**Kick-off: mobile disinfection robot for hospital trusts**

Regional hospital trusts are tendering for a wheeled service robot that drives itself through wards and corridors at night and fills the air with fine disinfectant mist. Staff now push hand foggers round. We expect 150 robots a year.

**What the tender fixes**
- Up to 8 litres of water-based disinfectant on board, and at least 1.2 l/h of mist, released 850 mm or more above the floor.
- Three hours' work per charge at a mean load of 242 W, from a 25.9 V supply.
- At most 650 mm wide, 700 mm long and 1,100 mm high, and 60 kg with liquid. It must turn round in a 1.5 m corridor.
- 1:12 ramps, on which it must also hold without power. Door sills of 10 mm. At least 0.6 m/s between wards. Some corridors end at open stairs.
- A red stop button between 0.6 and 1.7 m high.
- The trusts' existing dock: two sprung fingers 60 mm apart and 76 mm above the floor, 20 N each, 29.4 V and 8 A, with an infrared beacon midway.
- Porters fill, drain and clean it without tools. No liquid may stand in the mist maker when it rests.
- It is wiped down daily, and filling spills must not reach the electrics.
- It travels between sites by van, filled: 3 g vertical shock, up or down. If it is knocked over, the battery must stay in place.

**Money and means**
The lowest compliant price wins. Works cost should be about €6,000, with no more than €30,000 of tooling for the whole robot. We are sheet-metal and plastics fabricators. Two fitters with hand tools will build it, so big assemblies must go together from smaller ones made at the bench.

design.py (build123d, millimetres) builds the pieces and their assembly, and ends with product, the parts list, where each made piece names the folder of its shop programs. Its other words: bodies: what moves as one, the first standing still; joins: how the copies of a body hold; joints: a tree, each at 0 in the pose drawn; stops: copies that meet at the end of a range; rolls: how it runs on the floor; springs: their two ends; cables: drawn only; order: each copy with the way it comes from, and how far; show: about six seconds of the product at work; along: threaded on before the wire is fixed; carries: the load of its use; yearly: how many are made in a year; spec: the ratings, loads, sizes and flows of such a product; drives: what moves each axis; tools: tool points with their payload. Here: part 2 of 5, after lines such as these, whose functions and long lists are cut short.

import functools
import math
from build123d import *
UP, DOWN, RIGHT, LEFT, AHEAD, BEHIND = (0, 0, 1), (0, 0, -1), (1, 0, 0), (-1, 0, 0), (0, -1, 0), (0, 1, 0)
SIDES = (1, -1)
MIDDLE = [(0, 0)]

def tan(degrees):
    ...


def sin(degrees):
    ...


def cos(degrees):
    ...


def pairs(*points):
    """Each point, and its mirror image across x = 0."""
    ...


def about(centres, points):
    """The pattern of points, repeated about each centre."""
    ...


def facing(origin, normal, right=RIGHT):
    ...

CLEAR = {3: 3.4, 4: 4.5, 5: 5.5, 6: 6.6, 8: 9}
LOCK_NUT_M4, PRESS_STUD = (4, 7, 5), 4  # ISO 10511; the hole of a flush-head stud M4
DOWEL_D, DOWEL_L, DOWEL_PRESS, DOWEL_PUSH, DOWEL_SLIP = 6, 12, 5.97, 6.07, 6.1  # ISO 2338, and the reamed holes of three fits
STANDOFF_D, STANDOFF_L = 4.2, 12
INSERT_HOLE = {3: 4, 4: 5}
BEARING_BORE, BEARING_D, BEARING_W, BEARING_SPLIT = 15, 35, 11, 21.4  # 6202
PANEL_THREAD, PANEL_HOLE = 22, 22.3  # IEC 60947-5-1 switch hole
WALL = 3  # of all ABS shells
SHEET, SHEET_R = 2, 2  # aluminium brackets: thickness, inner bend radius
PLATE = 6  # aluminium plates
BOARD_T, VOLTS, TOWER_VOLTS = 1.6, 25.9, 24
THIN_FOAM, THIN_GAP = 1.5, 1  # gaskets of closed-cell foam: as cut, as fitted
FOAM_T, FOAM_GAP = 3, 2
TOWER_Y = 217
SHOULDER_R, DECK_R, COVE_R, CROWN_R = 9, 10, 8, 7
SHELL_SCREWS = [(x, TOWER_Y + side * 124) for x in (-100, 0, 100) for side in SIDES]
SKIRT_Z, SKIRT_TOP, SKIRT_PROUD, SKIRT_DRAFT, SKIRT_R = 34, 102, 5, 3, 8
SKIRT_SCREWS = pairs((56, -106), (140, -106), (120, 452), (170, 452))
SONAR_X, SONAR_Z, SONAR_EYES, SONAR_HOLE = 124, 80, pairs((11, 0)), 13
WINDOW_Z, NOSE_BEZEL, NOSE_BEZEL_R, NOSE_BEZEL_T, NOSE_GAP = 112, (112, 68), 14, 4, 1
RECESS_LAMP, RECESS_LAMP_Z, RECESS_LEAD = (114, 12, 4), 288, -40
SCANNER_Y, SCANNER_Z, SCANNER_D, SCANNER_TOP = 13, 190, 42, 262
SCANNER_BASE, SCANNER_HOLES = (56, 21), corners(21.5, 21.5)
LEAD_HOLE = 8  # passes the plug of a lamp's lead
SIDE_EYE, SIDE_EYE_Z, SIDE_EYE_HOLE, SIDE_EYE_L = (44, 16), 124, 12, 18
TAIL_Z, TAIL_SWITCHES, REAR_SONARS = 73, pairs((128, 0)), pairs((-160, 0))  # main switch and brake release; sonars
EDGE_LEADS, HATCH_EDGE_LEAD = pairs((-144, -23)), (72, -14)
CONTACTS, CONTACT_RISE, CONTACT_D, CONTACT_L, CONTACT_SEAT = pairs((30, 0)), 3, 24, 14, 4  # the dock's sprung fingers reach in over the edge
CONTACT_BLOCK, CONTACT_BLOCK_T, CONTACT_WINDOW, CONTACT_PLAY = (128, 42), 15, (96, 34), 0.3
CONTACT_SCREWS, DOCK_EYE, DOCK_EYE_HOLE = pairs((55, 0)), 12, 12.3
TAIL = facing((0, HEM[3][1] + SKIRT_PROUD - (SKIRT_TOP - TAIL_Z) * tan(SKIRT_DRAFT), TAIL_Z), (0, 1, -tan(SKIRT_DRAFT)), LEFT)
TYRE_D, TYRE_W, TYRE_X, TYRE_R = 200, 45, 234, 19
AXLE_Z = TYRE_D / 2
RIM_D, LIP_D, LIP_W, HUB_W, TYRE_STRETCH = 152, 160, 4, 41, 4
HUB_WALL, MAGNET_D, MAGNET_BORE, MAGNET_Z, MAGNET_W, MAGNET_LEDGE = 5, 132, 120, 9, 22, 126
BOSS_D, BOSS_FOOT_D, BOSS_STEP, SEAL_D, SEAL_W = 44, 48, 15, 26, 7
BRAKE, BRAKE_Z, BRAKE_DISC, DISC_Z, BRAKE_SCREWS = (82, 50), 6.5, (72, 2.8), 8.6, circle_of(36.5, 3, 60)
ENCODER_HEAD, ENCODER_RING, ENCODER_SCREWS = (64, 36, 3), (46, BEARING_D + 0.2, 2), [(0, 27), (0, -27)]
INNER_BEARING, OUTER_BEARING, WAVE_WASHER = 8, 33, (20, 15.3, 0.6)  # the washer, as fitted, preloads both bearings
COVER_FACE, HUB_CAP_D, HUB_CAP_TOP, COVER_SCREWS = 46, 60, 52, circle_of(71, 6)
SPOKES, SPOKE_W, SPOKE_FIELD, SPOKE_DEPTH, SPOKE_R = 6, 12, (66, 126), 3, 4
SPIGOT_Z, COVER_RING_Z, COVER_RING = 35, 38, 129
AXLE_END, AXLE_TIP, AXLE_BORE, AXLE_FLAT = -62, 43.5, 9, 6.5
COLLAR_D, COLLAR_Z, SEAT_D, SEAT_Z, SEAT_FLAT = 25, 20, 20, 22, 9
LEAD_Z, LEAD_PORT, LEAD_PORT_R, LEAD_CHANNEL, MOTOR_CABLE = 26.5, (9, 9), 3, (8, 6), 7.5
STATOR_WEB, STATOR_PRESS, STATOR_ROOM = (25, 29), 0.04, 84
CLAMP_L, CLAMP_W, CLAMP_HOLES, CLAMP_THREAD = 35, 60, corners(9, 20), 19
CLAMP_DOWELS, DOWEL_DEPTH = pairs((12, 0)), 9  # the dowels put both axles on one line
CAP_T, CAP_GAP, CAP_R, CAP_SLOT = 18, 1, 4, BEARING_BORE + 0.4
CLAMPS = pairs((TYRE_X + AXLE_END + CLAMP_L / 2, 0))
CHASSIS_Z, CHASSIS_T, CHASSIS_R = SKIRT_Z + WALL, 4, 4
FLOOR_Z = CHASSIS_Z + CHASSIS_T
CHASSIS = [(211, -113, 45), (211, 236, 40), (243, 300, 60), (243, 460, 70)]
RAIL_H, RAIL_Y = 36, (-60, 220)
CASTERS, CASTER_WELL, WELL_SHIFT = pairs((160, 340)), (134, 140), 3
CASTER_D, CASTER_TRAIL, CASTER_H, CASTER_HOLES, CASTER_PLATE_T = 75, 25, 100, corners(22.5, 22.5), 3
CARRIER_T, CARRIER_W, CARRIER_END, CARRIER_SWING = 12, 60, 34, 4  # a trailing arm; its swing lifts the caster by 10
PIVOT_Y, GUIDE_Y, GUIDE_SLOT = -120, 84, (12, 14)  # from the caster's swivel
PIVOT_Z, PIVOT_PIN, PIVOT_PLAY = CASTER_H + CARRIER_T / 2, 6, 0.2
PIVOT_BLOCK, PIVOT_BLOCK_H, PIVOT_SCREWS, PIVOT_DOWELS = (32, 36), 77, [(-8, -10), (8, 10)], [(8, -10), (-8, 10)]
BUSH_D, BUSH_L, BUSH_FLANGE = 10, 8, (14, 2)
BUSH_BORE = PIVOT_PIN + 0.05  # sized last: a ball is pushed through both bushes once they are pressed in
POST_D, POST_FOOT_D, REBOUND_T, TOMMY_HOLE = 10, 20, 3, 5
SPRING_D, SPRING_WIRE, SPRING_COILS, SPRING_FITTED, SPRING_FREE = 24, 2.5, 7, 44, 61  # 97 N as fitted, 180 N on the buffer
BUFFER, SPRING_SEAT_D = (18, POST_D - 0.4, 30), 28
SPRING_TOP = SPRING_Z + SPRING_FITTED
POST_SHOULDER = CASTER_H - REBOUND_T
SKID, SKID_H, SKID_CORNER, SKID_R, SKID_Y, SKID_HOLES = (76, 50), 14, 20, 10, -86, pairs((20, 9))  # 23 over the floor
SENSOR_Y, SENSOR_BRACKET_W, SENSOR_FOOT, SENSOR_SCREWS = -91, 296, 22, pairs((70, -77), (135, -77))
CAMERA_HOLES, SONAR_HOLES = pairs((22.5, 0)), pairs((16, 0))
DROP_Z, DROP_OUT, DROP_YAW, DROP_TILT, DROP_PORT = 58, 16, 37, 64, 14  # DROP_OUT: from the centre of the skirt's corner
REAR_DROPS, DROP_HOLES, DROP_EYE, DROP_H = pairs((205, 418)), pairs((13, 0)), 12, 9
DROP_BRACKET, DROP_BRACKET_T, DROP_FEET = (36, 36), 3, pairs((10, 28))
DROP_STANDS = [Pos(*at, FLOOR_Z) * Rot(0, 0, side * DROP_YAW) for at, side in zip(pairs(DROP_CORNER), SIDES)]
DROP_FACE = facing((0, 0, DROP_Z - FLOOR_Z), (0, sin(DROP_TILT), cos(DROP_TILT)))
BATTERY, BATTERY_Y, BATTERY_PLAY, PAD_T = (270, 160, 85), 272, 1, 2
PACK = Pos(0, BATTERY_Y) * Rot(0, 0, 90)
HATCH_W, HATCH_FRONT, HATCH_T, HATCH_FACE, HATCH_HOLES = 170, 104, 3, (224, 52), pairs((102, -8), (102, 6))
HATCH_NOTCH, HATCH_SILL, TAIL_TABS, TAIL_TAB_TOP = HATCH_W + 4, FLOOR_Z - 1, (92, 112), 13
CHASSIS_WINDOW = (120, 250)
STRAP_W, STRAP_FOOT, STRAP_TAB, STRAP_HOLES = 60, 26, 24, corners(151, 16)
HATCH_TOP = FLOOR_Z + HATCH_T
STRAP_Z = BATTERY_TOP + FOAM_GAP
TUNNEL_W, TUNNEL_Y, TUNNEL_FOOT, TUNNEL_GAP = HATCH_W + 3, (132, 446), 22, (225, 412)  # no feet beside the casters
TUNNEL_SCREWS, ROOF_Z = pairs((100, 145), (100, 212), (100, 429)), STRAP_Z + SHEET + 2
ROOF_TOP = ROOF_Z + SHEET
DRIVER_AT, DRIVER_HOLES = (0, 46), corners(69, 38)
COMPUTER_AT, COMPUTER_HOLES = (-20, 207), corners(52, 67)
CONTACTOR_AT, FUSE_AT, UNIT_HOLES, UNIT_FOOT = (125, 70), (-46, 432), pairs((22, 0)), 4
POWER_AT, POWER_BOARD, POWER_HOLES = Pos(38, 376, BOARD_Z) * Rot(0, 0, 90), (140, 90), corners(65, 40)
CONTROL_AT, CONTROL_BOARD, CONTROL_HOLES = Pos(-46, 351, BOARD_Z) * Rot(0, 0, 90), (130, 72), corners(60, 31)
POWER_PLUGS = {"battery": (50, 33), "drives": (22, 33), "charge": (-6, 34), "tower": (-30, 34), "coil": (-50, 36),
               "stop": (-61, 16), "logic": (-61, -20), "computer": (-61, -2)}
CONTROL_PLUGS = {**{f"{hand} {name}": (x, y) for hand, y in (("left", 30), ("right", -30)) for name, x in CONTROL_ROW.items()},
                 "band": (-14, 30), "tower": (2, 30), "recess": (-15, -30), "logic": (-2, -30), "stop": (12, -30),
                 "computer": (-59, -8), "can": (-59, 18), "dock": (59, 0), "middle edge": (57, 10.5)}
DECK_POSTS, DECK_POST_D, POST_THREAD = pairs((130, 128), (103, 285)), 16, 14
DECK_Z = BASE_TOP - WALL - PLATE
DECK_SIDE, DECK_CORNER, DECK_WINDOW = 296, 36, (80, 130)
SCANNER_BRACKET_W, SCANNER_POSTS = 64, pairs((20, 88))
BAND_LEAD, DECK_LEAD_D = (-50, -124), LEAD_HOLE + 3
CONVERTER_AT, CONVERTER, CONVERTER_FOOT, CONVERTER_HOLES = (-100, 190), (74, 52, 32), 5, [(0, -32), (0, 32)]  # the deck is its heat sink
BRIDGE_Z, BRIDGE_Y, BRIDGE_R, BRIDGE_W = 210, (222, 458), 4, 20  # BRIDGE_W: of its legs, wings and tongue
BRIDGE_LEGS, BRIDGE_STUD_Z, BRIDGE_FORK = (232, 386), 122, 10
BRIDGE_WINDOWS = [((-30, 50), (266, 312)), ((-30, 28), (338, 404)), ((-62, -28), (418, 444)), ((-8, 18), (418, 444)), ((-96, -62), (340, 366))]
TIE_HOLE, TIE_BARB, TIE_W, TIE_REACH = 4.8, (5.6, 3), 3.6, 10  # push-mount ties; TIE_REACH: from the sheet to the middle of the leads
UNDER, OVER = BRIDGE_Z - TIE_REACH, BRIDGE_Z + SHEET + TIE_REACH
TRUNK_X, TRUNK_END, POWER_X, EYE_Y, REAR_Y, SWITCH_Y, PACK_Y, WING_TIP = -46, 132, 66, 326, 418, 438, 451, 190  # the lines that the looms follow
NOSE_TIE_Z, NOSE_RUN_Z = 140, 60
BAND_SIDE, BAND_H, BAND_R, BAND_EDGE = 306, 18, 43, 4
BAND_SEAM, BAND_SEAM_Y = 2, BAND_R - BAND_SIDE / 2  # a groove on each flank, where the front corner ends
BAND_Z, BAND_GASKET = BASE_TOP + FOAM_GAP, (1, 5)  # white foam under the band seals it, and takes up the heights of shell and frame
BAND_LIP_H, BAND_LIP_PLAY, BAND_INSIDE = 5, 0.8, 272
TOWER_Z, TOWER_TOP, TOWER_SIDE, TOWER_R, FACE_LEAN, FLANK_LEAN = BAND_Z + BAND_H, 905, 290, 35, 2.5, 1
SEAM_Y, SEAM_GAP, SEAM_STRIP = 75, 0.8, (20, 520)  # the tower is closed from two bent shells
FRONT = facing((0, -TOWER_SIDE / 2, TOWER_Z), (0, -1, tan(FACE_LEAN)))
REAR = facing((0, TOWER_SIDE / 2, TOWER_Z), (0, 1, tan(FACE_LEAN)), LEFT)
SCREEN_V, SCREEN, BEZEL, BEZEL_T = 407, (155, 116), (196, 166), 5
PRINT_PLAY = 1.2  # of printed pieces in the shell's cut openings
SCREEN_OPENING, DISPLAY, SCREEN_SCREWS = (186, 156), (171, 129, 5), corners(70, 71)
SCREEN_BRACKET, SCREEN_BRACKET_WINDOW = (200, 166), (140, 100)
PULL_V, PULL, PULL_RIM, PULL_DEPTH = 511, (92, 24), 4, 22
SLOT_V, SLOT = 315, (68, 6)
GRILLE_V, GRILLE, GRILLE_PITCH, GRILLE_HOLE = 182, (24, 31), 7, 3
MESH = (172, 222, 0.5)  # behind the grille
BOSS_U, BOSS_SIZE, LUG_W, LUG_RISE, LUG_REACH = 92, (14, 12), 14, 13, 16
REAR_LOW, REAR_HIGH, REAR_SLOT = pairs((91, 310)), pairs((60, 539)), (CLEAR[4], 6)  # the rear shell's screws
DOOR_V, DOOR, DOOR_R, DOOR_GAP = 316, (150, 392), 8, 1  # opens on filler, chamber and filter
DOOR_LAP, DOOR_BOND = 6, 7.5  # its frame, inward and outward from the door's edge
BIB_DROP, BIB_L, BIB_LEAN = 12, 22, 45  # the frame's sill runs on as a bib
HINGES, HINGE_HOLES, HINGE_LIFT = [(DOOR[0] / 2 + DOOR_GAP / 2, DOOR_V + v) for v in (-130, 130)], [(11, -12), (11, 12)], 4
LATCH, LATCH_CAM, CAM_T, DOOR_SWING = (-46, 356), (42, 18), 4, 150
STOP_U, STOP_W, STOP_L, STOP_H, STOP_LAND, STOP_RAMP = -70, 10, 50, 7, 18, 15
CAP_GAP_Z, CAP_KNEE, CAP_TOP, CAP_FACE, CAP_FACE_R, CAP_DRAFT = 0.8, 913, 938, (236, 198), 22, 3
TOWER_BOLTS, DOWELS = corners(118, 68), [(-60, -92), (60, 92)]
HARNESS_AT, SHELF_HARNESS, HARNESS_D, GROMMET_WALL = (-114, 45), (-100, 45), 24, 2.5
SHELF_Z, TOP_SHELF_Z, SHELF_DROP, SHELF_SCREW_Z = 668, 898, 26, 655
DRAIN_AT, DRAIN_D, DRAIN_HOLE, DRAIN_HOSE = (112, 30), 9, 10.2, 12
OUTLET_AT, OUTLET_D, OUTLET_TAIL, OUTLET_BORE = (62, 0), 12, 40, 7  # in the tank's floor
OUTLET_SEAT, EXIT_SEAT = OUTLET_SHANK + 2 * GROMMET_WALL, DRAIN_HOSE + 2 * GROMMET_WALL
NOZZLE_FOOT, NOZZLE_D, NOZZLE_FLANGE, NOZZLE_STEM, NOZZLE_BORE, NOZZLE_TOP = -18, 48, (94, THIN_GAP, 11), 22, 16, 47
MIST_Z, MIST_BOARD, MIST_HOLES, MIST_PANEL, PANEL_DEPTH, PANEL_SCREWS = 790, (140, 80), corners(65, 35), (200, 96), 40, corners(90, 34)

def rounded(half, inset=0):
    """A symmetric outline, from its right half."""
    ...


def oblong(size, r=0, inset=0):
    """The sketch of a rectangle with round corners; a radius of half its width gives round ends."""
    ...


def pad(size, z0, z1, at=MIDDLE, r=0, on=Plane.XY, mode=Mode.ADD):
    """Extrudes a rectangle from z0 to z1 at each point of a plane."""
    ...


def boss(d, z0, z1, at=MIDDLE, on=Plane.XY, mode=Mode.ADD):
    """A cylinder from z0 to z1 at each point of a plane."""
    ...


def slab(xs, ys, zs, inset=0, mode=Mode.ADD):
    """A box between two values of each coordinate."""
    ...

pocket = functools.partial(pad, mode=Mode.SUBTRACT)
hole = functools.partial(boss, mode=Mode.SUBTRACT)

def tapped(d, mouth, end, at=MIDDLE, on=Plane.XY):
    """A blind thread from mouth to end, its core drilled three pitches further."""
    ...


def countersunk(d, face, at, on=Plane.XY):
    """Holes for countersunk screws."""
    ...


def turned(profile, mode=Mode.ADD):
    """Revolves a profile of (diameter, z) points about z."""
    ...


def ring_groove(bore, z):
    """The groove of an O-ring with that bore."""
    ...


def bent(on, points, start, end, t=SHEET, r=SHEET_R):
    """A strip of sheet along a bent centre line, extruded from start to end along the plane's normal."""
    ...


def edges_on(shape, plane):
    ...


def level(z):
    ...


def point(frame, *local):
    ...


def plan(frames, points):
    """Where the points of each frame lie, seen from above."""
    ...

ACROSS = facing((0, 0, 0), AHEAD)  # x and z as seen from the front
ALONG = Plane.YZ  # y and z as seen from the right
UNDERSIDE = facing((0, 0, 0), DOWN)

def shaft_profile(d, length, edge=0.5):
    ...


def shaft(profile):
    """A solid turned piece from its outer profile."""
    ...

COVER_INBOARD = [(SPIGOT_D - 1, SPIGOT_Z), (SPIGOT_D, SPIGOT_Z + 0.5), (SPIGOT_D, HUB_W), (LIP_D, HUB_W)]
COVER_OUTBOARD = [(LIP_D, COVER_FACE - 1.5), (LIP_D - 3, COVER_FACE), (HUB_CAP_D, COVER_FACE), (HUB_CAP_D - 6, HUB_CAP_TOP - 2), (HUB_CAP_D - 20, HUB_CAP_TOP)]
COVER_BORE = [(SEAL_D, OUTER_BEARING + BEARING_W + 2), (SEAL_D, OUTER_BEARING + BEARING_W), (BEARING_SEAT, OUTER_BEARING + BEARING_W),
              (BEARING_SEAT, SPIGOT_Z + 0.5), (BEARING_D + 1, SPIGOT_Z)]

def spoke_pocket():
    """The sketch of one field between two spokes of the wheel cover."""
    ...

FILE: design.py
def make_wheel_cover():
    with BuildPart() as part:
        turned([*COVER_INBOARD, *COVER_OUTBOARD, (0, HUB_CAP_TOP), (0, COVER_BORE[0][1]), *COVER_BORE])
        ring_groove(COVER_RING, COVER_RING_Z)
        extrude([Pos(0, 0, COVER_FACE) * Rot(0, 0, 360 * k / SPOKES) * spoke_pocket() for k in range(SPOKES)], SPOKE_DEPTH, DOWN, mode=Mode.SUBTRACT)
        hole(CLEAR[4], HUB_W, COVER_FACE, COVER_SCREWS)
    return part.part


def make_tyre():
    with BuildPart() as part:
        boss(TYRE_D, 0, TYRE_W)
        fillet(part.edges().filter_by(GeomType.CIRCLE), TYRE_R)
        hole(RIM_D - TYRE_STRETCH, 0, TYRE_W)
        hole(LIP_D + 0.4, 0, LIP_W)
        hole(LIP_D + 0.4, HUB_W, TYRE_W)
    return part.part


def make_stator():
    """Carrier with a D bore, 27-slot core and its windings."""
    with BuildPart() as part:
        boss(MAGNET_BORE - 1, MAGNET_Z, MAGNET_Z + MAGNET_W)
        with Locations((0, 0, MAGNET_Z + MAGNET_W / 2)), PolarLocations(50, 27):
            Box(13, 8, MAGNET_W + 5)
        hole(STATOR_ROOM, 0, STATOR_WEB[0])
        hole(STATOR_ROOM, STATOR_WEB[1], HUB_W)
        boss(32, SEAT_Z, OUTER_BEARING - 1)
        with BuildSketch():
            Circle((SEAT_D - STATOR_PRESS) / 2)
            with Locations((-SEAT_FLAT - 5, 0)):
                Rectangle(10, 30, mode=Mode.SUBTRACT)
        extrude(amount=HUB_W, mode=Mode.SUBTRACT)
        pocket(LEAD_CHANNEL, 0, STATOR_ROOM / 2, [(0, LEAD_Z)], on=ALONG)
        hole(3, *STATOR_WEB, ENCODER_SCREWS)
        hole(CLEAR[4], *STATOR_WEB, BRAKE_SCREWS)
    return part.part


BRAKE_THREAD = 8


def make_brake():
    """Springs clamp the disc whenever the coil is dead. The pair holds the full robot on 9 degrees; the switch in the tail releases them for wheeling by hand."""
    with BuildPart() as part:
        boss(BRAKE[0], BRAKE_Z, STATOR_WEB[0])
        hole(BRAKE[1], BRAKE_Z, STATOR_WEB[0])
        hole(BRAKE_DISC[0] + 1, DISC_Z - 0.1, DISC_Z + BRAKE_DISC[1] + 0.1)
        pocket(LEAD_CHANNEL, 0, BRAKE[0], [(0, LEAD_Z)], on=ALONG)
        hole(4, STATOR_WEB[0] - BRAKE_THREAD, STATOR_WEB[0], BRAKE_SCREWS)
    return part.part


def make_brake_disc():
    with BuildPart() as part:
        with BuildSketch(level(DISC_Z)):
            Circle(BOSS_FOOT_D / 2 + 0.05)
            Rectangle(BOSS_D + 0.1, BRAKE[0], mode=Mode.INTERSECT)
        bore = extrude(amount=BRAKE_DISC[1], mode=Mode.PRIVATE)
        boss(BRAKE_DISC[0], DISC_Z, DISC_Z + BRAKE_DISC[1])
        add(bore, mode=Mode.SUBTRACT)
    return part.part


def make_sleeve(d, bore, length):
    """The plain form of rings, seals, tubes and coil springs."""
    with BuildPart() as part:
        boss(d, 0, length)
        hole(bore, 0, length)
    return part.part


def make_encoder_board():
    with BuildPart() as part:
        add(make_sleeve(*ENCODER_HEAD))
        hole(CLEAR[3], 0, ENCODER_HEAD[2], ENCODER_SCREWS)
    return part.part


BLOCK_H = AXLE_Z - FLOOR_Z


def make_axle_block():
    with BuildPart() as part:
        pad((CLAMP_L, CLAMP_W), 0, BLOCK_H)
        hole(BEARING_BORE, -CLAMP_L, CLAMP_L, [(0, BLOCK_H)], ALONG)
        tapped(8, BLOCK_H, BLOCK_H - CLAMP_THREAD, CLAMP_HOLES)
        tapped(8, 0, CLAMP_THREAD, CLAMP_HOLES)
        hole(DOWEL_PRESS, 0, DOWEL_DEPTH, CLAMP_DOWELS)
    return part.part


def make_axle_cap():
    """Its slot bears on the axle's flat and leaves a gap to the block, so that the bolts squeeze; they are drawn to 5 Nm."""
    with BuildPart() as part:
        pad((CLAMP_L, CLAMP_W), 0, CAP_T, r=CAP_R)
        pocket((CLAMP_L, CAP_SLOT), 0, AXLE_FLAT - CAP_GAP)
        hole(CLEAR[8], 0, CAP_T, CLAMP_HOLES)
    return part.part


# ---------------------------------------------------------------- chassis

PIVOTS, GUIDE_POSTS = about(CASTERS, [(0, PIVOT_Y)]), about(CASTERS, [(0, GUIDE_Y)])
UNIT_SCREWS = [*about([DRIVER_AT], DRIVER_HOLES), *about([CONTACTOR_AT], UNIT_HOLES)]
CHASSIS_TAPS = {3: about(REAR_DROPS, DROP_HOLES), 4: [*SKIRT_SCREWS, *SENSOR_SCREWS, *UNIT_SCREWS, *TUNNEL_SCREWS, *plan(DROP_STANDS, DROP_FEET)]}
CHASSIS_DOWELS = about(CLAMPS, CLAMP_DOWELS) + about(PIVOTS, PIVOT_DOWELS)
POST_SCREWS = GUIDE_POSTS + DECK_POSTS + about(PIVOTS, PIVOT_SCREWS)
BASE_STANDOFFS = plan([POWER_AT], POWER_HOLES) + plan([CONTROL_AT], CONTROL_HOLES)
ROOF_STUDS = about([COMPUTER_AT], COMPUTER_HOLES) + about([FUSE_AT], UNIT_HOLES)
STRAP_STUDS = plan([PACK], STRAP_HOLES)
DRAIN_UNDER = (DRAIN_AT[0], TOWER_Y + DRAIN_AT[1])
TUNNEL_WALL = TUNNEL_W / 2 + SHEET
BRIDGE_STUDS = [facing((side * TUNNEL_W / 2, y, BRIDGE_STUD_Z), (side, 0, 0), BEHIND) for side in SIDES for y in BRIDGE_LEGS]
LEFT_ROW, NOSE_RUN_Y, HANGER_Z = point(CONTROL_AT, *CONTROL_PLUGS["tower"])[0], SENSOR_Y + SHEET + TIE_REACH, SCANNER_Z - PLATE - TIE_REACH
FEED_X, FEED_Y, DISPLAY_Y, DRIVES_Y, HATCH_X = 8, 234, 256, POWER_AT.position.Y + POWER_PLUGS["drives"][0], -70
WALL_TIE, EDGE_TIE = (-TUNNEL_WALL - TIE_REACH, 432, 100), (182, 440)

# Each size of tie: its loop as drawn tight, how far that stands off, and the sheet that its foot grips
TIE_SIZES = {"Lead tie": (3.2, TIE_REACH, SHEET), "Cable tie": (5.2, TIE_REACH, SHEET), "Small loom tie": (7, TIE_REACH, SHEET),
             "Medium loom tie": (10.6, TIE_REACH, SHEET), "Large loom tie": (13.8, TIE_REACH, SHEET), "Hanger tie": (10.6, TIE_REACH, PLATE),
             "Floor tie": (3.2, TIE_REACH, CHASSIS_T), "Motor cable tie": (MOTOR_CABLE + 0.2, AXLE_Z - FLOOR_Z, CHASSIS_T)}


def ties(piece, host, away, along, *middles):
    """Ties that stand away from a host, round leads that run along: the piece, the host and the seat of each."""
    return [(piece, host, facing(Vector(middle) - Vector(away) * TIE_SIZES[piece][1], away, Vector(along).cross(Vector(away)))) for middle in middles]


def at_height(z, points):
    return [(x, y, z) for x, y in points]


def hanging(piece, along, *points):
    return ties(piece, "Harness bridge", DOWN, along, *at_height(UNDER, points))


def standing(piece, along, *points):
    return ties(piece, "Harness bridge", UP, along, *at_height(OVER, points))


TIES = [
    *hanging("Large loom tie", AHEAD, (TRUNK_X, 264), (TRUNK_X, 204), (TRUNK_X, TRUNK_END + 12)),
    *ties("Hanger tie", "Scanner bracket", DOWN, AHEAD, (0, 60, HANGER_Z)),
    *ties("Medium loom tie", "Sensor bracket", BEHIND, UP, (0, NOSE_RUN_Y, NOSE_TIE_Z)),
    *ties("Small loom tie", "Sensor bracket", BEHIND, RIGHT, *at_height(NOSE_RUN_Z, pairs((50, NOSE_RUN_Y), (92, NOSE_RUN_Y)))),
    *ties("Lead tie", "Sensor bracket", BEHIND, RIGHT, *at_height(NOSE_RUN_Z, pairs((140, NOSE_RUN_Y)))),
    *hanging("Lead tie", RIGHT, (20, EYE_Y), *pairs((100, EYE_Y), (WING_TIP - 10, EYE_Y))),
    *hanging("Small loom tie", RIGHT, (30, REAR_Y), *pairs((105, REAR_Y), (WING_TIP - 10, REAR_Y))),
    *ties("Floor tie", "Chassis tray", UP, RIGHT, *at_height(FLOOR_Z + TIE_REACH, pairs(EDGE_TIE))),
    *hanging("Small loom tie", AHEAD, (HATCH_X, 434)),
    *hanging("Medium loom tie", RIGHT, (36, PACK_Y)),
    *hanging("Lead tie", RIGHT, (48, SWITCH_Y - 4), (78, SWITCH_Y - 4)),
    *ties("Small loom tie", "Battery tunnel", LEFT, AHEAD, WALL_TIE),
    *standing("Large loom tie", RIGHT, (-92, SWITCH_Y), (-20, SWITCH_Y)),
    *standing("Cable tie", RIGHT, (92, SWITCH_Y)),
    *standing("Medium loom tie", RIGHT, (38, DRIVES_Y)),
    *standing("Large loom tie", AHEAD, (POWER_X, 350), (POWER_X, 240)),
    *ties("Large loom tie", "Battery tunnel", UP, AHEAD, (POWER_X, TUNNEL_Y[0] + 12, ROOF_TOP + TIE_REACH)),
    *ties("Motor cable tie", "Chassis tray", UP, RIGHT, *at_height(AXLE_Z, pairs((115, 0)))),
    *standing("Small loom tie", AHEAD, (FEED_X, 318)), *standing("Small loom tie", RIGHT, (-30, FEED_Y)),
    *standing("Cable tie", AHEAD, (LEFT_ROW, 312)), *standing("Cable tie", RIGHT, (-62, DISPLAY_Y)),
]


def tie_seats(host):
    return [seat for _, on, seat in TIES if on == host]


def tie_holes(host):
    for seat in tie_seats(host):
        hole(TIE_HOLE, -PLATE, 0, on=seat)


def make_tie(loop, reach, grip):
    """A cable tie on a slit, barbed foot, which snaps into a hole."""
    middle, stem, catch = [(0, reach)], TIE_HOLE - 0.2, -grip - 0.1
    with BuildPart() as part:
        shaft([(stem - 1, catch - TIE_BARB[1]), (TIE_BARB[0], catch), (stem, catch), (stem, 0), (9, 0), (7, 1.5)])
        pocket((TIE_HOLE / 2, 2 * TIE_HOLE), catch - TIE_BARB[1], 0)
        pad((TIE_HOLE, TIE_W), 0, reach - loop / 4)
        boss(loop + 2, -TIE_W / 2, TIE_W / 2, middle, ACROSS)
        hole(loop, -TIE_W, TIE_W, middle, ACROSS)
    return part.part


def make_harness_bridge():
    """Its forked legs drop over studs in the tunnel's walls. The wings carry the outer leads over the casters' arms; the ties keep all leads off its edges."""
    half, leg, top = TUNNEL_WALL - SHEET_R, TUNNEL_WALL + SHEET / 2, BRIDGE_Z + SHEET
    side = [(leg, BRIDGE_Z + SHEET / 2), (leg, BRIDGE_STUD_Z - BRIDGE_FORK)]
    with BuildPart() as part:
        slab((-half, half), BRIDGE_Y, (BRIDGE_Z, top))
        pad((2 * WING_TIP, BRIDGE_W), BRIDGE_Z, top, [(0, EYE_Y), (0, REAR_Y)], BRIDGE_R)
        pad((2 * half + 28, BRIDGE_W + 4), BRIDGE_Z, top, [(0, SWITCH_Y - 2)], BRIDGE_R)
        pad((BRIDGE_W + 10, 2 * (BRIDGE_Y[0] - TRUNK_END)), BRIDGE_Z, top, [(TRUNK_X, BRIDGE_Y[0])], BRIDGE_R)
        for y in BRIDGE_LEGS:
            bent(ACROSS, [*[(-x, z) for x, z in reversed(side)], *side], -y - BRIDGE_W / 2, BRIDGE_W / 2 - y)
        pocket((CLEAR[4], 2 * BRIDGE_FORK), -2 * leg, 2 * leg, [(y, BRIDGE_STUD_Z - BRIDGE_FORK + CLEAR[4] / 2) for y in BRIDGE_LEGS], CLEAR[4] / 2, ALONG)
        for (x0, x1), (y0, y1) in BRIDGE_WINDOWS:
            pocket((x1 - x0, y1 - y0), BRIDGE_Z, top, [((x0 + x1) / 2, (y0 + y1) / 2)], BRIDGE_R)
        tie_holes("Harness bridge")
    return part.part


def tail_flange(start, z, depth, top):
    """The centre line of a sheet that runs rearward at height z, and turns up to top, parallel to the skirt's rear wall and depth inside it."""
    _, y, high = TAIL.from_local_coords((0, top, -depth))
    return [(start, z), (y - (high - z) * tan(SKIRT_DRAFT), z), (y, high)]


def make_chassis_tray():
    rail, middle = CHASSIS[0][0] + CHASSIS_R + CHASSIS_T / 2, CHASSIS_Z + CHASSIS_T / 2
    with BuildPart() as part:
        extrude(level(CHASSIS_Z) * rounded(CHASSIS), CHASSIS_T, UP)
        bent(ACROSS, [(-rail, CHASSIS_Z + RAIL_H), (-rail, middle), (rail, middle), (rail, CHASSIS_Z + RAIL_H)], -RAIL_Y[1], -RAIL_Y[0], CHASSIS_T, CHASSIS_R)
        for side in SIDES:
            bent(ALONG, tail_flange(TUNNEL_Y[1], middle, WALL + CHASSIS_T / 2, TAIL_TAB_TOP), *sorted(side * x for x in TAIL_TABS), CHASSIS_T, CHASSIS_R)
        hole(4, -WALL - CHASSIS_T, -WALL, HATCH_HOLES, TAIL)
        through = (CHASSIS_Z, FLOOR_Z)
        pocket(CHASSIS_WINDOW, *through, [(0, BATTERY_Y)], 20)
        pocket(CASTER_WELL, *through, about(CASTERS, [(0, WELL_SHIFT)]), CASTER_WELL[0] / 2)
        hole(CLEAR[8], *through, about(CLAMPS, CLAMP_HOLES))
        hole(CLEAR[6], *through, POST_SCREWS)
        hole(CLEAR[5], *through, about([(0, SKID_Y)], SKID_HOLES))
        hole(DOWEL_PUSH, *through, CHASSIS_DOWELS)
        hole(DROP_EYE, *through, REAR_DROPS)
        hole(DRAIN_HOSE + 1, *through, [DRAIN_UNDER])
        tie_holes("Chassis tray")
        for d, points in CHASSIS_TAPS.items():
            hole(d, *through, points)
    return part.part

GUIDE_FOOT, GUIDE_L = POST_SHOULDER - FLOOR_Z, SPRING_TOP - FLOOR_Z
GUIDE_PROFILE = [(POST_FOOT_D - 1, 0), (POST_FOOT_D, 0.5), (POST_FOOT_D, GUIDE_FOOT), (POST_D, GUIDE_FOOT), (POST_D, GUIDE_L - 0.5), (POST_D - 1, GUIDE_L)]
GUIDE_THREADS, TOMMY_Z = (6, 5), 40  # foot, head


def make_guide_post():
    """Holds spring, buffer and rebound washer; the arm passes it with room all round. A bar in its cross hole holds it against the screws."""
    with BuildPart() as part:
        shaft(GUIDE_PROFILE)
        tapped(GUIDE_THREADS[0], 0, POST_THREAD)
        tapped(GUIDE_THREADS[1], GUIDE_L, GUIDE_L - POST_THREAD)
        hole(TOMMY_HOLE, -POST_FOOT_D, POST_FOOT_D, [(0, TOMMY_Z)], ALONG)
    return part.part


FORK_W = PIVOT_BLOCK[0] + 2 * (BUSH_FLANGE[1] + PIVOT_PLAY)


def make_caster_carrier():
    half, ears, tail = CARRIER_W / 2, PIVOT_Y - CARRIER_T, GUIDE_Y + CARRIER_END / 2
    with BuildPart() as part:
        extrude(rounded([(half, ears, 4), (half, half + 4, 20), (CARRIER_END / 2, tail, 10)]), CARRIER_T, UP)
        pocket((FORK_W, PIVOT_BLOCK[1] + 8), 0, CARRIER_T, [(0, PIVOT_Y)], 3)
        pocket(GUIDE_SLOT, 0, CARRIER_T, [(0, GUIDE_Y)], GUIDE_SLOT[0] / 2)
        hole(DOWEL_PRESS, -half, half, [(PIVOT_Y, CARRIER_T / 2)], ALONG)
        hole(6, 0, CARRIER_T, CASTER_HOLES)
    return part.part


def make_pivot_block():
    with BuildPart() as part:
        pad(PIVOT_BLOCK, 0, PIVOT_BLOCK_H)
        hole(BUSH_D, -PIVOT_BLOCK[0], PIVOT_BLOCK[0], [(0, PIVOT_Z - FLOOR_Z)], ALONG)
        tapped(6, 0, POST_THREAD, PIVOT_SCREWS)
        hole(DOWEL_PRESS, 0, DOWEL_DEPTH, PIVOT_DOWELS)
    return part.part


def make_spring_seat():
    return make_sleeve(SPRING_SEAT_D, CLEAR[5], PLATE)


def make_caster_spring():
    return make_sleeve(SPRING_D, SPRING_D - 2 * SPRING_WIRE, SPRING_FITTED)


def make_rebound_washer():
    return make_sleeve(POST_FOOT_D, POST_D - 0.3, REBOUND_T)


def make_guide_bush():
    with BuildPart() as part:
        boss(BUSH_D + 0.04, -BUSH_L, 0)
        boss(BUSH_FLANGE[0], 0, BUSH_FLANGE[1])
        hole(BUSH_BORE, -BUSH_L, BUSH_FLANGE[1])
    return part.part


RACE_D, RACE_Z, CASTER_PIN, FORK_GAP, FORK_T = 44, 90, 8, 28, 2.5


def make_caster_plate():
    with BuildPart() as part:
        pad((60, 60), CASTER_H - CASTER_PLATE_T, CASTER_H, r=6)
        boss(RACE_D, RACE_Z, CASTER_H)
        boss(12, RACE_Z - 9, RACE_Z)
        hole(CLEAR[6], RACE_Z, CASTER_H, CASTER_HOLES)
    return part.part


def make_caster_fork():
    axle, top, half = (CASTER_TRAIL, CASTER_D / 2), RACE_Z - 0.1, FORK_GAP / 2 + FORK_T
    with BuildPart() as part:
        with BuildSketch(ALONG):
            Polygon((-14, top), (-14, top - 12), (axle[0] - 9, axle[1] - 10), (axle[0] + 10, axle[1] - 10), (axle[0] + 10, axle[1] + 12), (20, top), align=None)
        extrude(amount=half, both=True)
        pocket((FORK_GAP, 100), 0, top - 8)
        boss(RACE_D, top - 8, top)
        hole(12.1, top - 8, top)
        boss(CASTER_PIN, -half, half, [axle], ALONG)
    return part.part


def make_caster_wheel():
    with BuildPart() as part:
        boss(CASTER_D, -12, 12)
        fillet(part.edges().filter_by(GeomType.CIRCLE), 7)
        boss(20, 0.1 - FORK_GAP / 2, FORK_GAP / 2 - 0.1)
        hole(CASTER_PIN + 0.1, -FORK_GAP, FORK_GAP)
    return part.part


def make_nose_skid():
    with BuildPart() as part:
        pad(SKID, -SKID_H, 0, r=SKID_CORNER)
        fillet(edges_on(part, level(-SKID_H)), SKID_R)
        hole(5, -SKID_H, 0, SKID_HOLES)
    return part.part


def make_drop_bracket():
    t = DROP_BRACKET_T
    _, y, z = DROP_FACE.from_local_coords((0, -DROP_EYE, -t / 2))
    with BuildPart() as part:
        bent(ALONG, [(y, z), (y + (z - t / 2) / tan(DROP_TILT), t / 2), (DROP_BRACKET[1], t / 2)], -DROP_BRACKET[0] / 2, DROP_BRACKET[0] / 2, t, t)
        hole(DROP_EYE, -t, 0, on=DROP_FACE)
        hole(3, -t, 0, DROP_HOLES, DROP_FACE)
        hole(CLEAR[4], 0, t, DROP_FEET)
    return part.part


def make_sensor_bracket():
    """Carries the depth camera and both sonars behind the nose."""
    y, z, half = SENSOR_Y + SHEET / 2, FLOOR_Z + SHEET / 2, SENSOR_BRACKET_W / 2
    face = ACROSS.offset(-SENSOR_Y)
    with BuildPart() as part:
        bent(ALONG, [(y, SONAR_Z + 10), (y, z), (SENSOR_Y + SENSOR_FOOT, z)], -half, half)
        pad((70, 50), -SHEET, 0, [(0, WINDOW_Z - 13)], 6, face)
        pad((20, 40), -SHEET, 0, [(0, NOSE_TIE_Z - 10)], 6, face)
        tie_holes("Sensor bracket")
        hole(CLEAR[3], -SHEET, 0, about([(0, WINDOW_Z)], CAMERA_HOLES) + about(pairs((SONAR_X, SONAR_Z)), SONAR_HOLES), face)
        hole(CLEAR[4], FLOOR_Z, FLOOR_Z + SHEET, SENSOR_SCREWS)
        hole(CLEAR[5], FLOOR_Z, FLOOR_Z + SHEET, about([(0, SKID_Y)], SKID_HOLES))
    return part.part


def make_battery_strap():
    """A hat over the pack's length, which presses it onto the hatch; two hooked arms hold it sideways."""
    leg, hook = (s / 2 + BATTERY_PLAY + SHEET / 2 for s in BATTERY[:2])
    foot, top = SHEET / 2, STRAP_Z - HATCH_TOP + SHEET / 2
    half = [(leg, top), (leg, foot), (leg + STRAP_FOOT, foot)]
    with BuildPart() as part:
        bent(ACROSS, [*[(-x, z) for x, z in reversed(half)], *half], -STRAP_W / 2, STRAP_W / 2)
        bent(ALONG, [(-hook, top - STRAP_TAB), (-hook, top), (hook, top), (hook, top - STRAP_TAB)], -STRAP_W / 2, STRAP_W / 2)
        hole(CLEAR[4], 0, SHEET, STRAP_HOLES)
    return part.part


def make_battery_hatch():
    """With the service cover off, its leads unplugged and freed from their ties, and four screws out, it slides out rearward with the pack."""
    with BuildPart() as part:
        bent(ALONG, tail_flange(HATCH_FRONT, FLOOR_Z + HATCH_T / 2, -HATCH_T / 2, 0), -HATCH_W / 2, HATCH_W / 2, HATCH_T, HATCH_T)
        pad(HATCH_FACE, 0, HATCH_T, [(0, SKIRT_TOP - TAIL_Z - HATCH_FACE[1] / 2)], 6, TAIL)
        pocket(CONTACT_WINDOW, 0, HATCH_T, [(0, CONTACT_RISE)], CONTACT_WINDOW[1] / 2, TAIL)
        hole(CLEAR[4], 0, HATCH_T, HATCH_HOLES + about([(0, CONTACT_RISE)], CONTACT_SCREWS), TAIL)
        hole(LEAD_HOLE, 0, HATCH_T, [HATCH_EDGE_LEAD], TAIL)
        hole(PRESS_STUD, FLOOR_Z, HATCH_TOP, STRAP_STUDS)
    return part.part


def make_battery_tunnel():
    wall, foot, roof = (TUNNEL_W + SHEET) / 2, FLOOR_Z + SHEET / 2, ROOF_Z + SHEET / 2
    half = [(wall, roof), (wall, foot), (wall + TUNNEL_FOOT, foot)]
    with BuildPart() as part:
        bent(ACROSS, [*[(-x, z) for x, z in reversed(half)], *half], -TUNNEL_Y[1], -TUNNEL_Y[0])
        slab((-TUNNEL_W, TUNNEL_W), TUNNEL_GAP, (FLOOR_Z, FLOOR_Z + 4 * SHEET), mode=Mode.SUBTRACT)
        hole(CLEAR[4], FLOOR_Z, FLOOR_Z + SHEET, TUNNEL_SCREWS)
        hole(STANDOFF_D, ROOF_Z, ROOF_TOP, BASE_STANDOFFS)
        hole(PRESS_STUD, ROOF_Z, ROOF_TOP, ROOF_STUDS)
        for stud in BRIDGE_STUDS:
            hole(PRESS_STUD, 0, SHEET, on=stud)
        tie_holes("Battery tunnel")
    return part.part


def make_battery_mat():
    with BuildPart() as part:
        pad([s - 10 for s in BATTERY], 0, PAD_T, r=8)
    return part.part


def make_battery_pad():
    with BuildPart() as part:
        pad((BATTERY[0] - 20, STRAP_W - 6), 0, FOAM_T, r=4)
    return part.part


DECK_POST_L, SCANNER_POST_L = DECK_Z - FLOOR_Z, DECK_Z - SCANNER_Z


def make_post(length):
    with BuildPart() as part:
        shaft(shaft_profile(DECK_POST_D, length))
        tapped(6, 0, POST_THREAD)
        tapped(6, length, length - POST_THREAD)
    return part.part


def from_tower(points):
    return about([(0, -TOWER_Y)], points)


DECK_TAPS = {4: from_tower(SHELL_SCREWS + about([CONVERTER_AT], CONVERTER_HOLES)), 6: TOWER_BOLTS}


def make_deck_plate():
    with BuildPart() as part:
        pad((DECK_SIDE, DECK_SIDE), 0, PLATE, r=DECK_CORNER)
        pocket(DECK_WINDOW, 0, PLATE, r=15)
        hole(HARNESS_D + 8, 0, PLATE, [HARNESS_AT])
        hole(DRAIN_HOSE + 4, 0, PLATE, [DRAIN_AT])
        hole(OUTLET_SEAT + 5, 0, PLATE, [OUTLET_AT])
        hole(DECK_LEAD_D, 0, PLATE, [BAND_LEAD])
        hole(DOWEL_PRESS, 0, PLATE, DOWELS)
        countersunk(6, PLATE, from_tower(DECK_POSTS + SCANNER_POSTS))
        for d, points in DECK_TAPS.items():
            hole(d, 0, PLATE, points)
    return part.part


def make_scanner_bracket():
    """Hangs from the deck on two posts; countersunk screws centre both joints."""
    half, back = SCANNER_BRACKET_W / 2, SCANNER_POSTS[0][1] + 12
    with BuildPart() as part:
        extrude(rounded([(half, SCANNER_Y - SCANNER_BASE[0] / 2, 5), (half, back, 10)]), PLATE, UP)
        hole(CLEAR[3], 0, PLATE, about([(0, SCANNER_Y)], SCANNER_HOLES))
        countersunk(6, 0, [(x, -y) for x, y in SCANNER_POSTS], UNDERSIDE)
        hole(TIE_HOLE, 0, PLATE, plan([seat.location for seat in tie_seats("Scanner bracket")], MIDDLE))
    return part.part


def board_blank(size, holes):
    with BuildPart() as part:
        pad(size, 0, BOARD_T, r=3)
        hole(3.2, 0, BOARD_T, holes)
    return part.part


def make_power_board():
    return board_blank(POWER_BOARD, POWER_HOLES)


def make_base_controller():
    return board_blank(CONTROL_BOARD, CONTROL_HOLES)


def make_mist_controller():
    return board_blank(MIST_BOARD, MIST_HOLES)


# ---------------------------------------------------------------- bought units of the base, mostly

SOCKET = (12, 8)
DRIVER_PLUGS = {"supply": (40, 36), "can": (-40, 36), "left": (-30, -36), "right": (30, -36), "release": (48, 12)}
COMPUTER_PLUGS = {"camera": -36, "base": -18, "scanner": 0, "display": 18, "supply": 36}
DRIVER_H, COMPUTER, CONTACTOR_H, FUSE_H, TERMINALS = 31, (116, 120, 42), 44, 22, pairs((8, 0))
BATTERY_PLUG, COMPUTER_PLUG_Z, COIL_TERMINAL, CONVERTER_PLUGS = (-62, 66), 28, (0, -11), [(20, -14), (20, 14)]
FUSE_TERMINALS = [*TERMINALS, (0, -8)]  # from the pack; behind 30 A; behind 2 A


def make_battery():
    with BuildPart() as part:
        pad(BATTERY, 0, BATTERY[2], r=6)
        pad((16, 9), 0, BATTERY[0] / 2 + 6, [BATTERY_PLUG], 2, ALONG)
    return part.part


def make_tower_converter():
    with BuildPart() as part:
        pad((CONVERTER[0],) * 2, -CONVERTER_FOOT, 0, r=4)
        pad(CONVERTER, -CONVERTER[2], 0, r=4)
        pad(SOCKET, -CONVERTER[2] - 6, 0, CONVERTER_PLUGS)
        hole(CLEAR[4], -CONVERTER_FOOT, 0, CONVERTER_HOLES)
    return part.part


def make_motor_driver():
    with BuildPart() as part:
        pad((150, 97), 0, UNIT_FOOT, r=3)
        pad((124, 97), 0, DRIVER_H)
        pocket((110, 4), DRIVER_H - 6, DRIVER_H, [(0, y) for y in (-20, -12, -4)])
        pad((24, 10), DRIVER_H, DRIVER_H + 6, DRIVER_PLUGS.values())
        hole(CLEAR[4], 0, UNIT_FOOT, DRIVER_HOLES)
    return part.part


def make_computer():
    with BuildPart() as part:
        pad((COMPUTER[0], 146), 0, UNIT_FOOT, r=3)
        pad(COMPUTER, 0, COMPUTER[2], r=5)
        pocket((6, COMPUTER[1]), COMPUTER[2] - 8, COMPUTER[2], [(x, 0) for x in range(-45, 46, 10)])
        pad(SOCKET, -COMPUTER[1] / 2 - 3, 0, [(x, COMPUTER_PLUG_Z) for x in COMPUTER_PLUGS.values()], on=ACROSS)
        hole(CLEAR[4], 0, UNIT_FOOT, COMPUTER_HOLES)
    return part.part


def make_contactor():
    with BuildPart() as part:
        pad((56, 32), 0, UNIT_FOOT, r=8)
        boss(32, 0, CONTACTOR_H)
        boss(8, CONTACTOR_H, CONTACTOR_H + 6, [*TERMINALS, COIL_TERMINAL])
        hole(CLEAR[4], 0, UNIT_FOOT, UNIT_HOLES)
    return part.part


def make_fuse_holder():
    with BuildPart() as part:
        pad((56, 24), 0, UNIT_FOOT, r=6)
        pad((32, 24), 0, FUSE_H, r=3)
        boss(8, FUSE_H, FUSE_H + 6, FUSE_TERMINALS)
        hole(CLEAR[4], 0, UNIT_FOOT, UNIT_HOLES)
    return part.part


def make_depth_camera():
    with BuildPart() as part:
        pad((90, 25), 0, 25, r=12.5)
        hole(11, 24, 25, [(-25, 0), (-8, 0), (12, 0), (25, 0)])
        pad(SOCKET[::-1], -48, 0, [(0, 10)], on=ALONG)
        hole(3, 0, 6, CAMERA_HOLES)
    return part.part


def make_sonar():
    with BuildPart() as part:
        pad((46, 19), 0, 17, r=2)
        boss(SONAR_HOLE - 1, 17, 31, SONAR_EYES)
        pad(SOCKET, -12, 0, [(0, 6)], on=ACROSS)
        hole(3, 0, 6, SONAR_HOLES)
    return part.part


REAR_SONAR_L, DOCK_EYE_L = 18, 24


def make_rear_sonar():
    with BuildPart() as part:
        shaft([(PANEL_THREAD, -REAR_SONAR_L), (PANEL_THREAD, 0), (25, 0), (25, 1), (23, 2)])
    return part.part


def make_dock_receiver():
    with BuildPart() as part:
        shaft([(DOCK_EYE, -DOCK_EYE_L), (DOCK_EYE, 0), (16, 0), (16, 1), (8, 3)])
    return part.part


def make_drop_sensor():
    with BuildPart() as part:
        pad((34, 16), 0, DROP_H, r=3)
        boss(DROP_EYE - 2, -2, 0)
        pad(SOCKET, DROP_H, DROP_H + 4)
        hole(CLEAR[3], 0, DROP_H, DROP_HOLES)
    return part.part


def make_side_sensor():
    with BuildPart() as part:
        pad(SIDE_EYE, 0.05, 2, r=SIDE_EYE[1] / 2)
        boss(SIDE_EYE_HOLE - 0.3, -SIDE_EYE_L, 1)
    return part.part


def make_scanner():
    height = SCANNER_TOP - SCANNER_Z
    with BuildPart() as part:
        shaft([(SCANNER_D, 0), (SCANNER_D, height - 24), (SCANNER_D - 3, height - 23), (SCANNER_D - 3, height - 9), (SCANNER_D, height - 8),
               (SCANNER_D, height - 2), (SCANNER_D - 4, height)])
        hole(24, height - 1, height)
        pad((SCANNER_BASE[0],) * 2, 0, SCANNER_BASE[1], r=5)
        pad(SOCKET, -SCANNER_BASE[0] / 2 - 3, 0, [(0, 10)], on=ACROSS)
        hole(3, 0, 6, SCANNER_HOLES)
    return part.part


def make_recess_lamp():
    with BuildPart() as part:
        pad(RECESS_LAMP, 0, RECESS_LAMP[2], r=2)
    return part.part


SWITCH_L = 36


def make_tail_switch():
    with BuildPart() as part:
        shaft([(PANEL_THREAD - 2, -SWITCH_L), (PANEL_THREAD - 2, -16), (PANEL_THREAD, -16), (PANEL_THREAD, 0), (28, 0), (28, 2), (24, 4), (18, 4), (18, 6)])
    return part.part


def make_nut(d, across_flats, height):
    with BuildPart() as part:
        with BuildSketch():
            RegularPolygon(across_flats / 2, 6, major_radius=False)
            Circle(d / 2, mode=Mode.SUBTRACT)
        extrude(amount=height)
    return part.part


# ---------------------------------------------------------------- tower skin

BAND_LIP = (TOWER_SIDE - 2 * (WALL + BAND_LIP_PLAY),) * 2
BAND_LIP_R, BAND_INSIDE_R = TOWER_R - WALL, 27


def make_light_band():
    with BuildPart() as part:
        pad((BAND_SIDE, BAND_SIDE), 0, BAND_H, r=BAND_R)
        fillet(edges_on(part, level(BAND_H)), BAND_EDGE)
        pad(BAND_LIP, BAND_H, BAND_H + BAND_LIP_H, r=BAND_LIP_R)
        pocket((BAND_INSIDE, BAND_INSIDE), 0, BAND_H + BAND_LIP_H, r=BAND_INSIDE_R)
        hole(BAND_SEAM, 0, BAND_H, pairs((BAND_SIDE / 2, BAND_SEAM_Y)))
        pocket((BAND_SIDE - TOWER_SIDE, BAND_SEAM), BAND_H - BAND_SEAM / 2, BAND_H, pairs((BAND_SIDE / 2, BAND_SEAM_Y)), BAND_SEAM / 2)
    return part.part


def make_band_gasket():
    with BuildPart() as part:
        for inset, mode in zip(BAND_GASKET, (Mode.ADD, Mode.SUBTRACT)):
            extrude(oblong((BAND_SIDE, BAND_SIDE), BAND_R, inset), FOAM_T, UP, mode=mode)
    return part.part


def make_band_strip():
    """Bonded into the band with clear adhesive, its lamps facing outward."""
    with BuildPart() as part:
        pad((BAND_INSIDE, BAND_INSIDE), 0, 10, r=BAND_INSIDE_R)
        pocket((BAND_INSIDE - 4, BAND_INSIDE - 4), 0, 10, r=BAND_INSIDE_R - 2)
        pocket((6, 10), 0, 10, [(BAND_LEAD[0] - 40, -BAND_INSIDE / 2)])
    return part.part


def tower_size(z):
    return [TOWER_SIDE - 2 * (z - TOWER_Z) * tan(lean) for lean in (FLANK_LEAN, FACE_LEAN)]


def tower_body(inset=0):
    """The tapering prism that both tower shells are cut from. With an inset, the room inside."""
    (x0, y0), (x1, y1) = ([s / 2 - inset for s in tower_size(z)] for z in (TOWER_Z, TOWER_TOP))
    with BuildPart() as body:
        for plane, low, high, mode in ((ACROSS, x0, x1, Mode.ADD), (ALONG, y0, y1, Mode.INTERSECT)):
            with BuildSketch(plane):
                Polygon((-low, TOWER_Z), (low, TOWER_Z), (high, TOWER_TOP), (-high, TOWER_TOP), align=None)
            extrude(amount=TOWER_SIDE, both=True, mode=mode)
        fillet(body.edges().sort_by(SortBy.LENGTH)[-4:], TOWER_R - inset)
    return body.part


def make_front_shell():
    with BuildPart() as part:
        add(tower_body())
        add(tower_body(WALL), mode=Mode.SUBTRACT)
        split(bisect_by=ACROSS.offset(SEAM_GAP / 2 - SEAM_Y))
        with BuildSketch(FRONT.offset(1)):
            with Locations((0, SCREEN_V)):
                RectangleRounded(*SCREEN_OPENING, 3)
            with Locations((0, PULL_V)):
                RectangleRounded(*PULL, 4)
            with Locations((0, SLOT_V)):
                SlotOverall(*SLOT)
            with Locations((0, GRILLE_V)), GridLocations(GRILLE_PITCH, GRILLE_PITCH, *GRILLE):
                Circle(GRILLE_HOLE / 2)
        extrude(amount=-WALL - 2, mode=Mode.SUBTRACT)
    return part.part


REAR_SCREWS, BOSS_DEPTH = REAR_LOW + REAR_HIGH, WALL + BOSS_SIZE[1]
FRONT_BOSSES = pairs(*[(BOSS_U, (z + SHEET - LUG_RISE - TOWER_Z + BOSS_DEPTH * sin(FACE_LEAN)) / cos(FACE_LEAN)) for z in (SHELF_Z, TOP_SHELF_Z)])
LUG_PLACES = [Pos(FRONT.from_local_coords((u, v, -BOSS_DEPTH))) for u, v in FRONT_BOSSES]
LUG_STUDS, LUG_SCREWS = (plan(places, [(0, LUG_REACH)]) for places in (LUG_PLACES[:2], LUG_PLACES[2:]))
DOOR_LEAF_HOLES = [(-x, y) for x, y in HINGE_HOLES]


def make_rear_shell():
    with BuildPart() as part:
        add(tower_body())
        add(tower_body(WALL), mode=Mode.SUBTRACT)
        split(bisect_by=ACROSS.offset(-SEAM_GAP / 2 - SEAM_Y), keep=Keep.BOTTOM)
        pocket([s + 2 * DOOR_GAP for s in DOOR], -WALL - 1, 1, [(0, DOOR_V)], DOOR_R + DOOR_GAP, REAR)
        pocket(REAR_SLOT, -WALL - 1, 1, REAR_SCREWS, CLEAR[4] / 2, REAR)
        hole(CLEAR[3], -WALL - 1, 1, about(HINGES, HINGE_HOLES), REAR)
    return part.part


def make_seam_strip():
    with BuildPart() as part:
        pad(SEAM_STRIP, 0, WALL, r=2)
    return part.part


BOSS_BORE_DEPTH = 9


def make_shell_boss():
    with BuildPart() as part:
        shaft([(BOSS_SIZE[0], 0), *shaft_profile(*BOSS_SIZE)[2:]])
        hole(INSERT_HOLE[4], BOSS_SIZE[1] - BOSS_BORE_DEPTH, BOSS_SIZE[1])
    return part.part


def make_shell_lug():
    """Screwed to its boss on the bench. The lower two drop over studs in the chamber's shelf; the upper two are screwed down under the cap."""
    face, top = facing((0, 0, 0), FRONT.z_dir), LUG_RISE + SHEET / 2
    _, y, z = face.from_local_coords((0, -LUG_W / 2, -SHEET / 2))
    with BuildPart() as part:
        bent(ALONG, [(y, z), (y + (top - z) * tan(FACE_LEAN), top), (LUG_REACH + LUG_W / 2, top)], -LUG_W / 2, LUG_W / 2)
        hole(CLEAR[4], -SHEET, 0, on=face)
        hole(CLEAR[4], LUG_RISE, LUG_RISE + SHEET, [(0, LUG_REACH)])
    return part.part


BEZEL_LEDGE = DISPLAY[2] + THIN_GAP - WALL


def make_screen_bezel():
    with BuildPart() as part:
        pad(BEZEL, 0, BEZEL_T, r=5)
        fillet(edges_on(part, level(BEZEL_T)), 2)
        pad([s - PRINT_PLAY for s in SCREEN_OPENING], -WALL, 0, r=3)
        pocket([s + 1 for s in DISPLAY], -WALL, BEZEL_LEDGE)
        loft([level(BEZEL_LEDGE) * oblong(SCREEN, 2), level(BEZEL_T) * oblong(SCREEN, 2, -2)], mode=Mode.SUBTRACT)
        hole(INSERT_HOLE[3], -WALL, 3, SCREEN_SCREWS)
    return part.part


def make_screen_gasket():
    """Seals the glass, and takes up the tolerances between bezel and bracket."""
    with BuildPart() as part:
        pad(DISPLAY, 0, THIN_FOAM, r=2)
        pocket(SCREEN, 0, THIN_FOAM, r=2)
    return part.part


DISPLAY_BOX, DISPLAY_PLUGS = (110, 70, 12), {"computer": -40, "speaker": 0}


def make_display():
    with BuildPart() as part:
        pad(DISPLAY, 0, DISPLAY[2])
        pad(DISPLAY_BOX, -DISPLAY_BOX[2], 0, r=3)
        pad(SOCKET, -DISPLAY_BOX[2] - 3, 0, [(x, -20) for x in DISPLAY_PLUGS.values()])
    return part.part


def make_screen_bracket():
    with BuildPart() as part:
        pad(SCREEN_BRACKET, 0, SHEET, r=6)
        pocket(SCREEN_BRACKET_WINDOW, 0, SHEET, r=6)
        hole(CLEAR[3], 0, SHEET, SCREEN_SCREWS)
    return part.part


def make_finger_pull():
    """A cup whose floor ramps up and inward, so that fingers hook under its upper edge."""
    w, h = (s - PRINT_PLAY for s in PULL)
    with BuildPart() as part:
        pad([s + 2 * PULL_RIM for s in PULL], 0, 1.5, r=6)
        pad((w, h), -PULL_DEPTH, 0, r=4)
        with BuildSketch(ALONG):
            Polygon((2 - h / 2, 2), (2 - h / 2, -4), (0, -9), (2, 2 - PULL_DEPTH), (h / 2 - 2, 2 - PULL_DEPTH), (h / 2 - 2, 2), align=None)
        extrude(amount=w / 2 - 3, both=True, mode=Mode.SUBTRACT)
    return part.part


def make_speaker():
    with BuildPart() as part:
        pad((76, 15), 0, 10, r=7.5)
        pocket((66, 9), 0, 2, r=4.5)
    return part.part


def make_grille_mesh():
    with BuildPart() as part:
        pad(MESH, 0, MESH[2], r=4)
    return part.part


def make_door():
    with BuildPart() as part:
        pad(DOOR, 0, WALL, [(0, DOOR_V)], DOOR_R)
        hole(PANEL_HOLE, 0, WALL, [LATCH])
        hole(CLEAR[3], 0, WALL, about(HINGES, DOOR_LEAF_HOLES))
    return part.part


def make_door_frame():
    """Bonded behind the opening: the door shuts against it, and it covers the gap all round. Its bib leads what is spilt on the sill into the tray."""
    half, middle, knee = DOOR[0] / 2 + DOOR_BOND, WALL / 2, -DOOR[1] / 2 - BIB_DROP
    with BuildPart() as part:
        extrude(oblong(DOOR, DOOR_R, -DOOR_BOND), WALL, UP)
        bent(ALONG, [(knee - BIB_L * cos(BIB_LEAN), middle - BIB_L * sin(BIB_LEAN)), (knee, middle), (0, middle)], -half, half, WALL, WALL)
        extrude(oblong(DOOR, DOOR_R, DOOR_LAP), WALL, UP, mode=Mode.SUBTRACT)
    return part.part


def make_door_stop():
    """Stands on edge on the frame. The cam rides up its flat ramp and draws the door in by up to 4."""
    toe = STOP_H - (STOP_L - STOP_LAND) / 2 * tan(STOP_RAMP)
    with BuildPart() as part:
        extrude(rounded([(STOP_L / 2, 0, 0.5), (STOP_L / 2, toe, 0.5), (STOP_LAND / 2, STOP_H, 10)]), STOP_W, UP)
    return part.part


HINGE_L, KNUCKLE_D, HINGE_PIN, LEAF_T = 40, 7.6, 3, 5
HINGE_AXIS = facing((0, 0, HINGE_LIFT), BEHIND)


def hinge_leaf(side):
    pad((14, HINGE_L), 0, LEAF_T, [(side * 11.5, 0)], 2)
    hole(3, 0, LEAF_T - 0.8, [(side * x, y) for x, y in HINGE_HOLES])


def make_fixed_leaf():
    with BuildPart() as part:
        hinge_leaf(1)
        for side in SIDES:
            boss(KNUCKLE_D, side * 8, side * 18, on=HINGE_AXIS)
            pad((6, 10), 2, LEAF_T, [(3, side * 13)])
        boss(HINGE_PIN, -8, 8, on=HINGE_AXIS)
    return part.part


def make_door_leaf():
    with BuildPart() as part:
        hinge_leaf(-1)
        boss(KNUCKLE_D, -7.9, 7.9, on=HINGE_AXIS)
        pad((6, 15.8), 2, LEAF_T, [(-3, 0)])
        hole(HINGE_PIN + 0.1, -8, 8, on=HINGE_AXIS)
    return part.part


CAM_Z, CAM_SQUARE, LATCH_BARREL = -2 * WALL - STOP_H, 8, 14


def make_latch_body():
    with BuildPart() as part:
        shaft([(PANEL_THREAD, CAM_Z + 0.2), (PANEL_THREAD, 0), (28, 0), (28, 2), (24, 4)])
        hole(LATCH_BARREL + 0.1, CAM_Z, 4)
    return part.part

def make_latch_barrel():
    with BuildPart() as part:
        shaft([(LATCH_BARREL, CAM_Z), (LATCH_BARREL, 4.1), (20, 4.1), (20, 7)])
        pad((5, 26), 7, 18, r=2)
        pad((CAM_SQUARE, CAM_SQUARE), CAM_Z - CAM_T + 0.2, CAM_Z)
        hole(4, CAM_Z - CAM_T, CAM_Z + 4)
    return part.part


def make_latch_cam():
    with BuildPart() as part:
        pad(LATCH_CAM, 0, CAM_T, [((LATCH_CAM[1] - LATCH_CAM[0]) / 2, 0)], LATCH_CAM[1] / 2)
        pocket((CAM_SQUARE + 0.4, CAM_SQUARE + 0.4), 0, CAM_T)
    return part.part


REED = (28, 8, 6)


def make_reed_housing():
    with BuildPart() as part:
        pad(REED, 0, REED[2], r=1)
    return part.part


def cap_body(inset=0):
    rim, knee, top = TOWER_TOP + CAP_GAP_Z, CAP_KNEE - inset / 3, CAP_TOP - inset
    size = tower_size(TOWER_TOP)
    with BuildPart() as body:
        loft([level(rim) * oblong(size, TOWER_R, inset), level(knee) * oblong(size, TOWER_R, inset + (knee - rim) * tan(CAP_DRAFT)),
              level(top) * oblong(CAP_FACE, CAP_FACE_R, inset / 2)], ruled=True)
        fillet(edges_on(body, level(knee)), SHOULDER_R - inset)
        fillet(edges_on(body, level(top)), CROWN_R - inset)
    return body.part


NOZZLE_HOLE = NOZZLE_D + 1
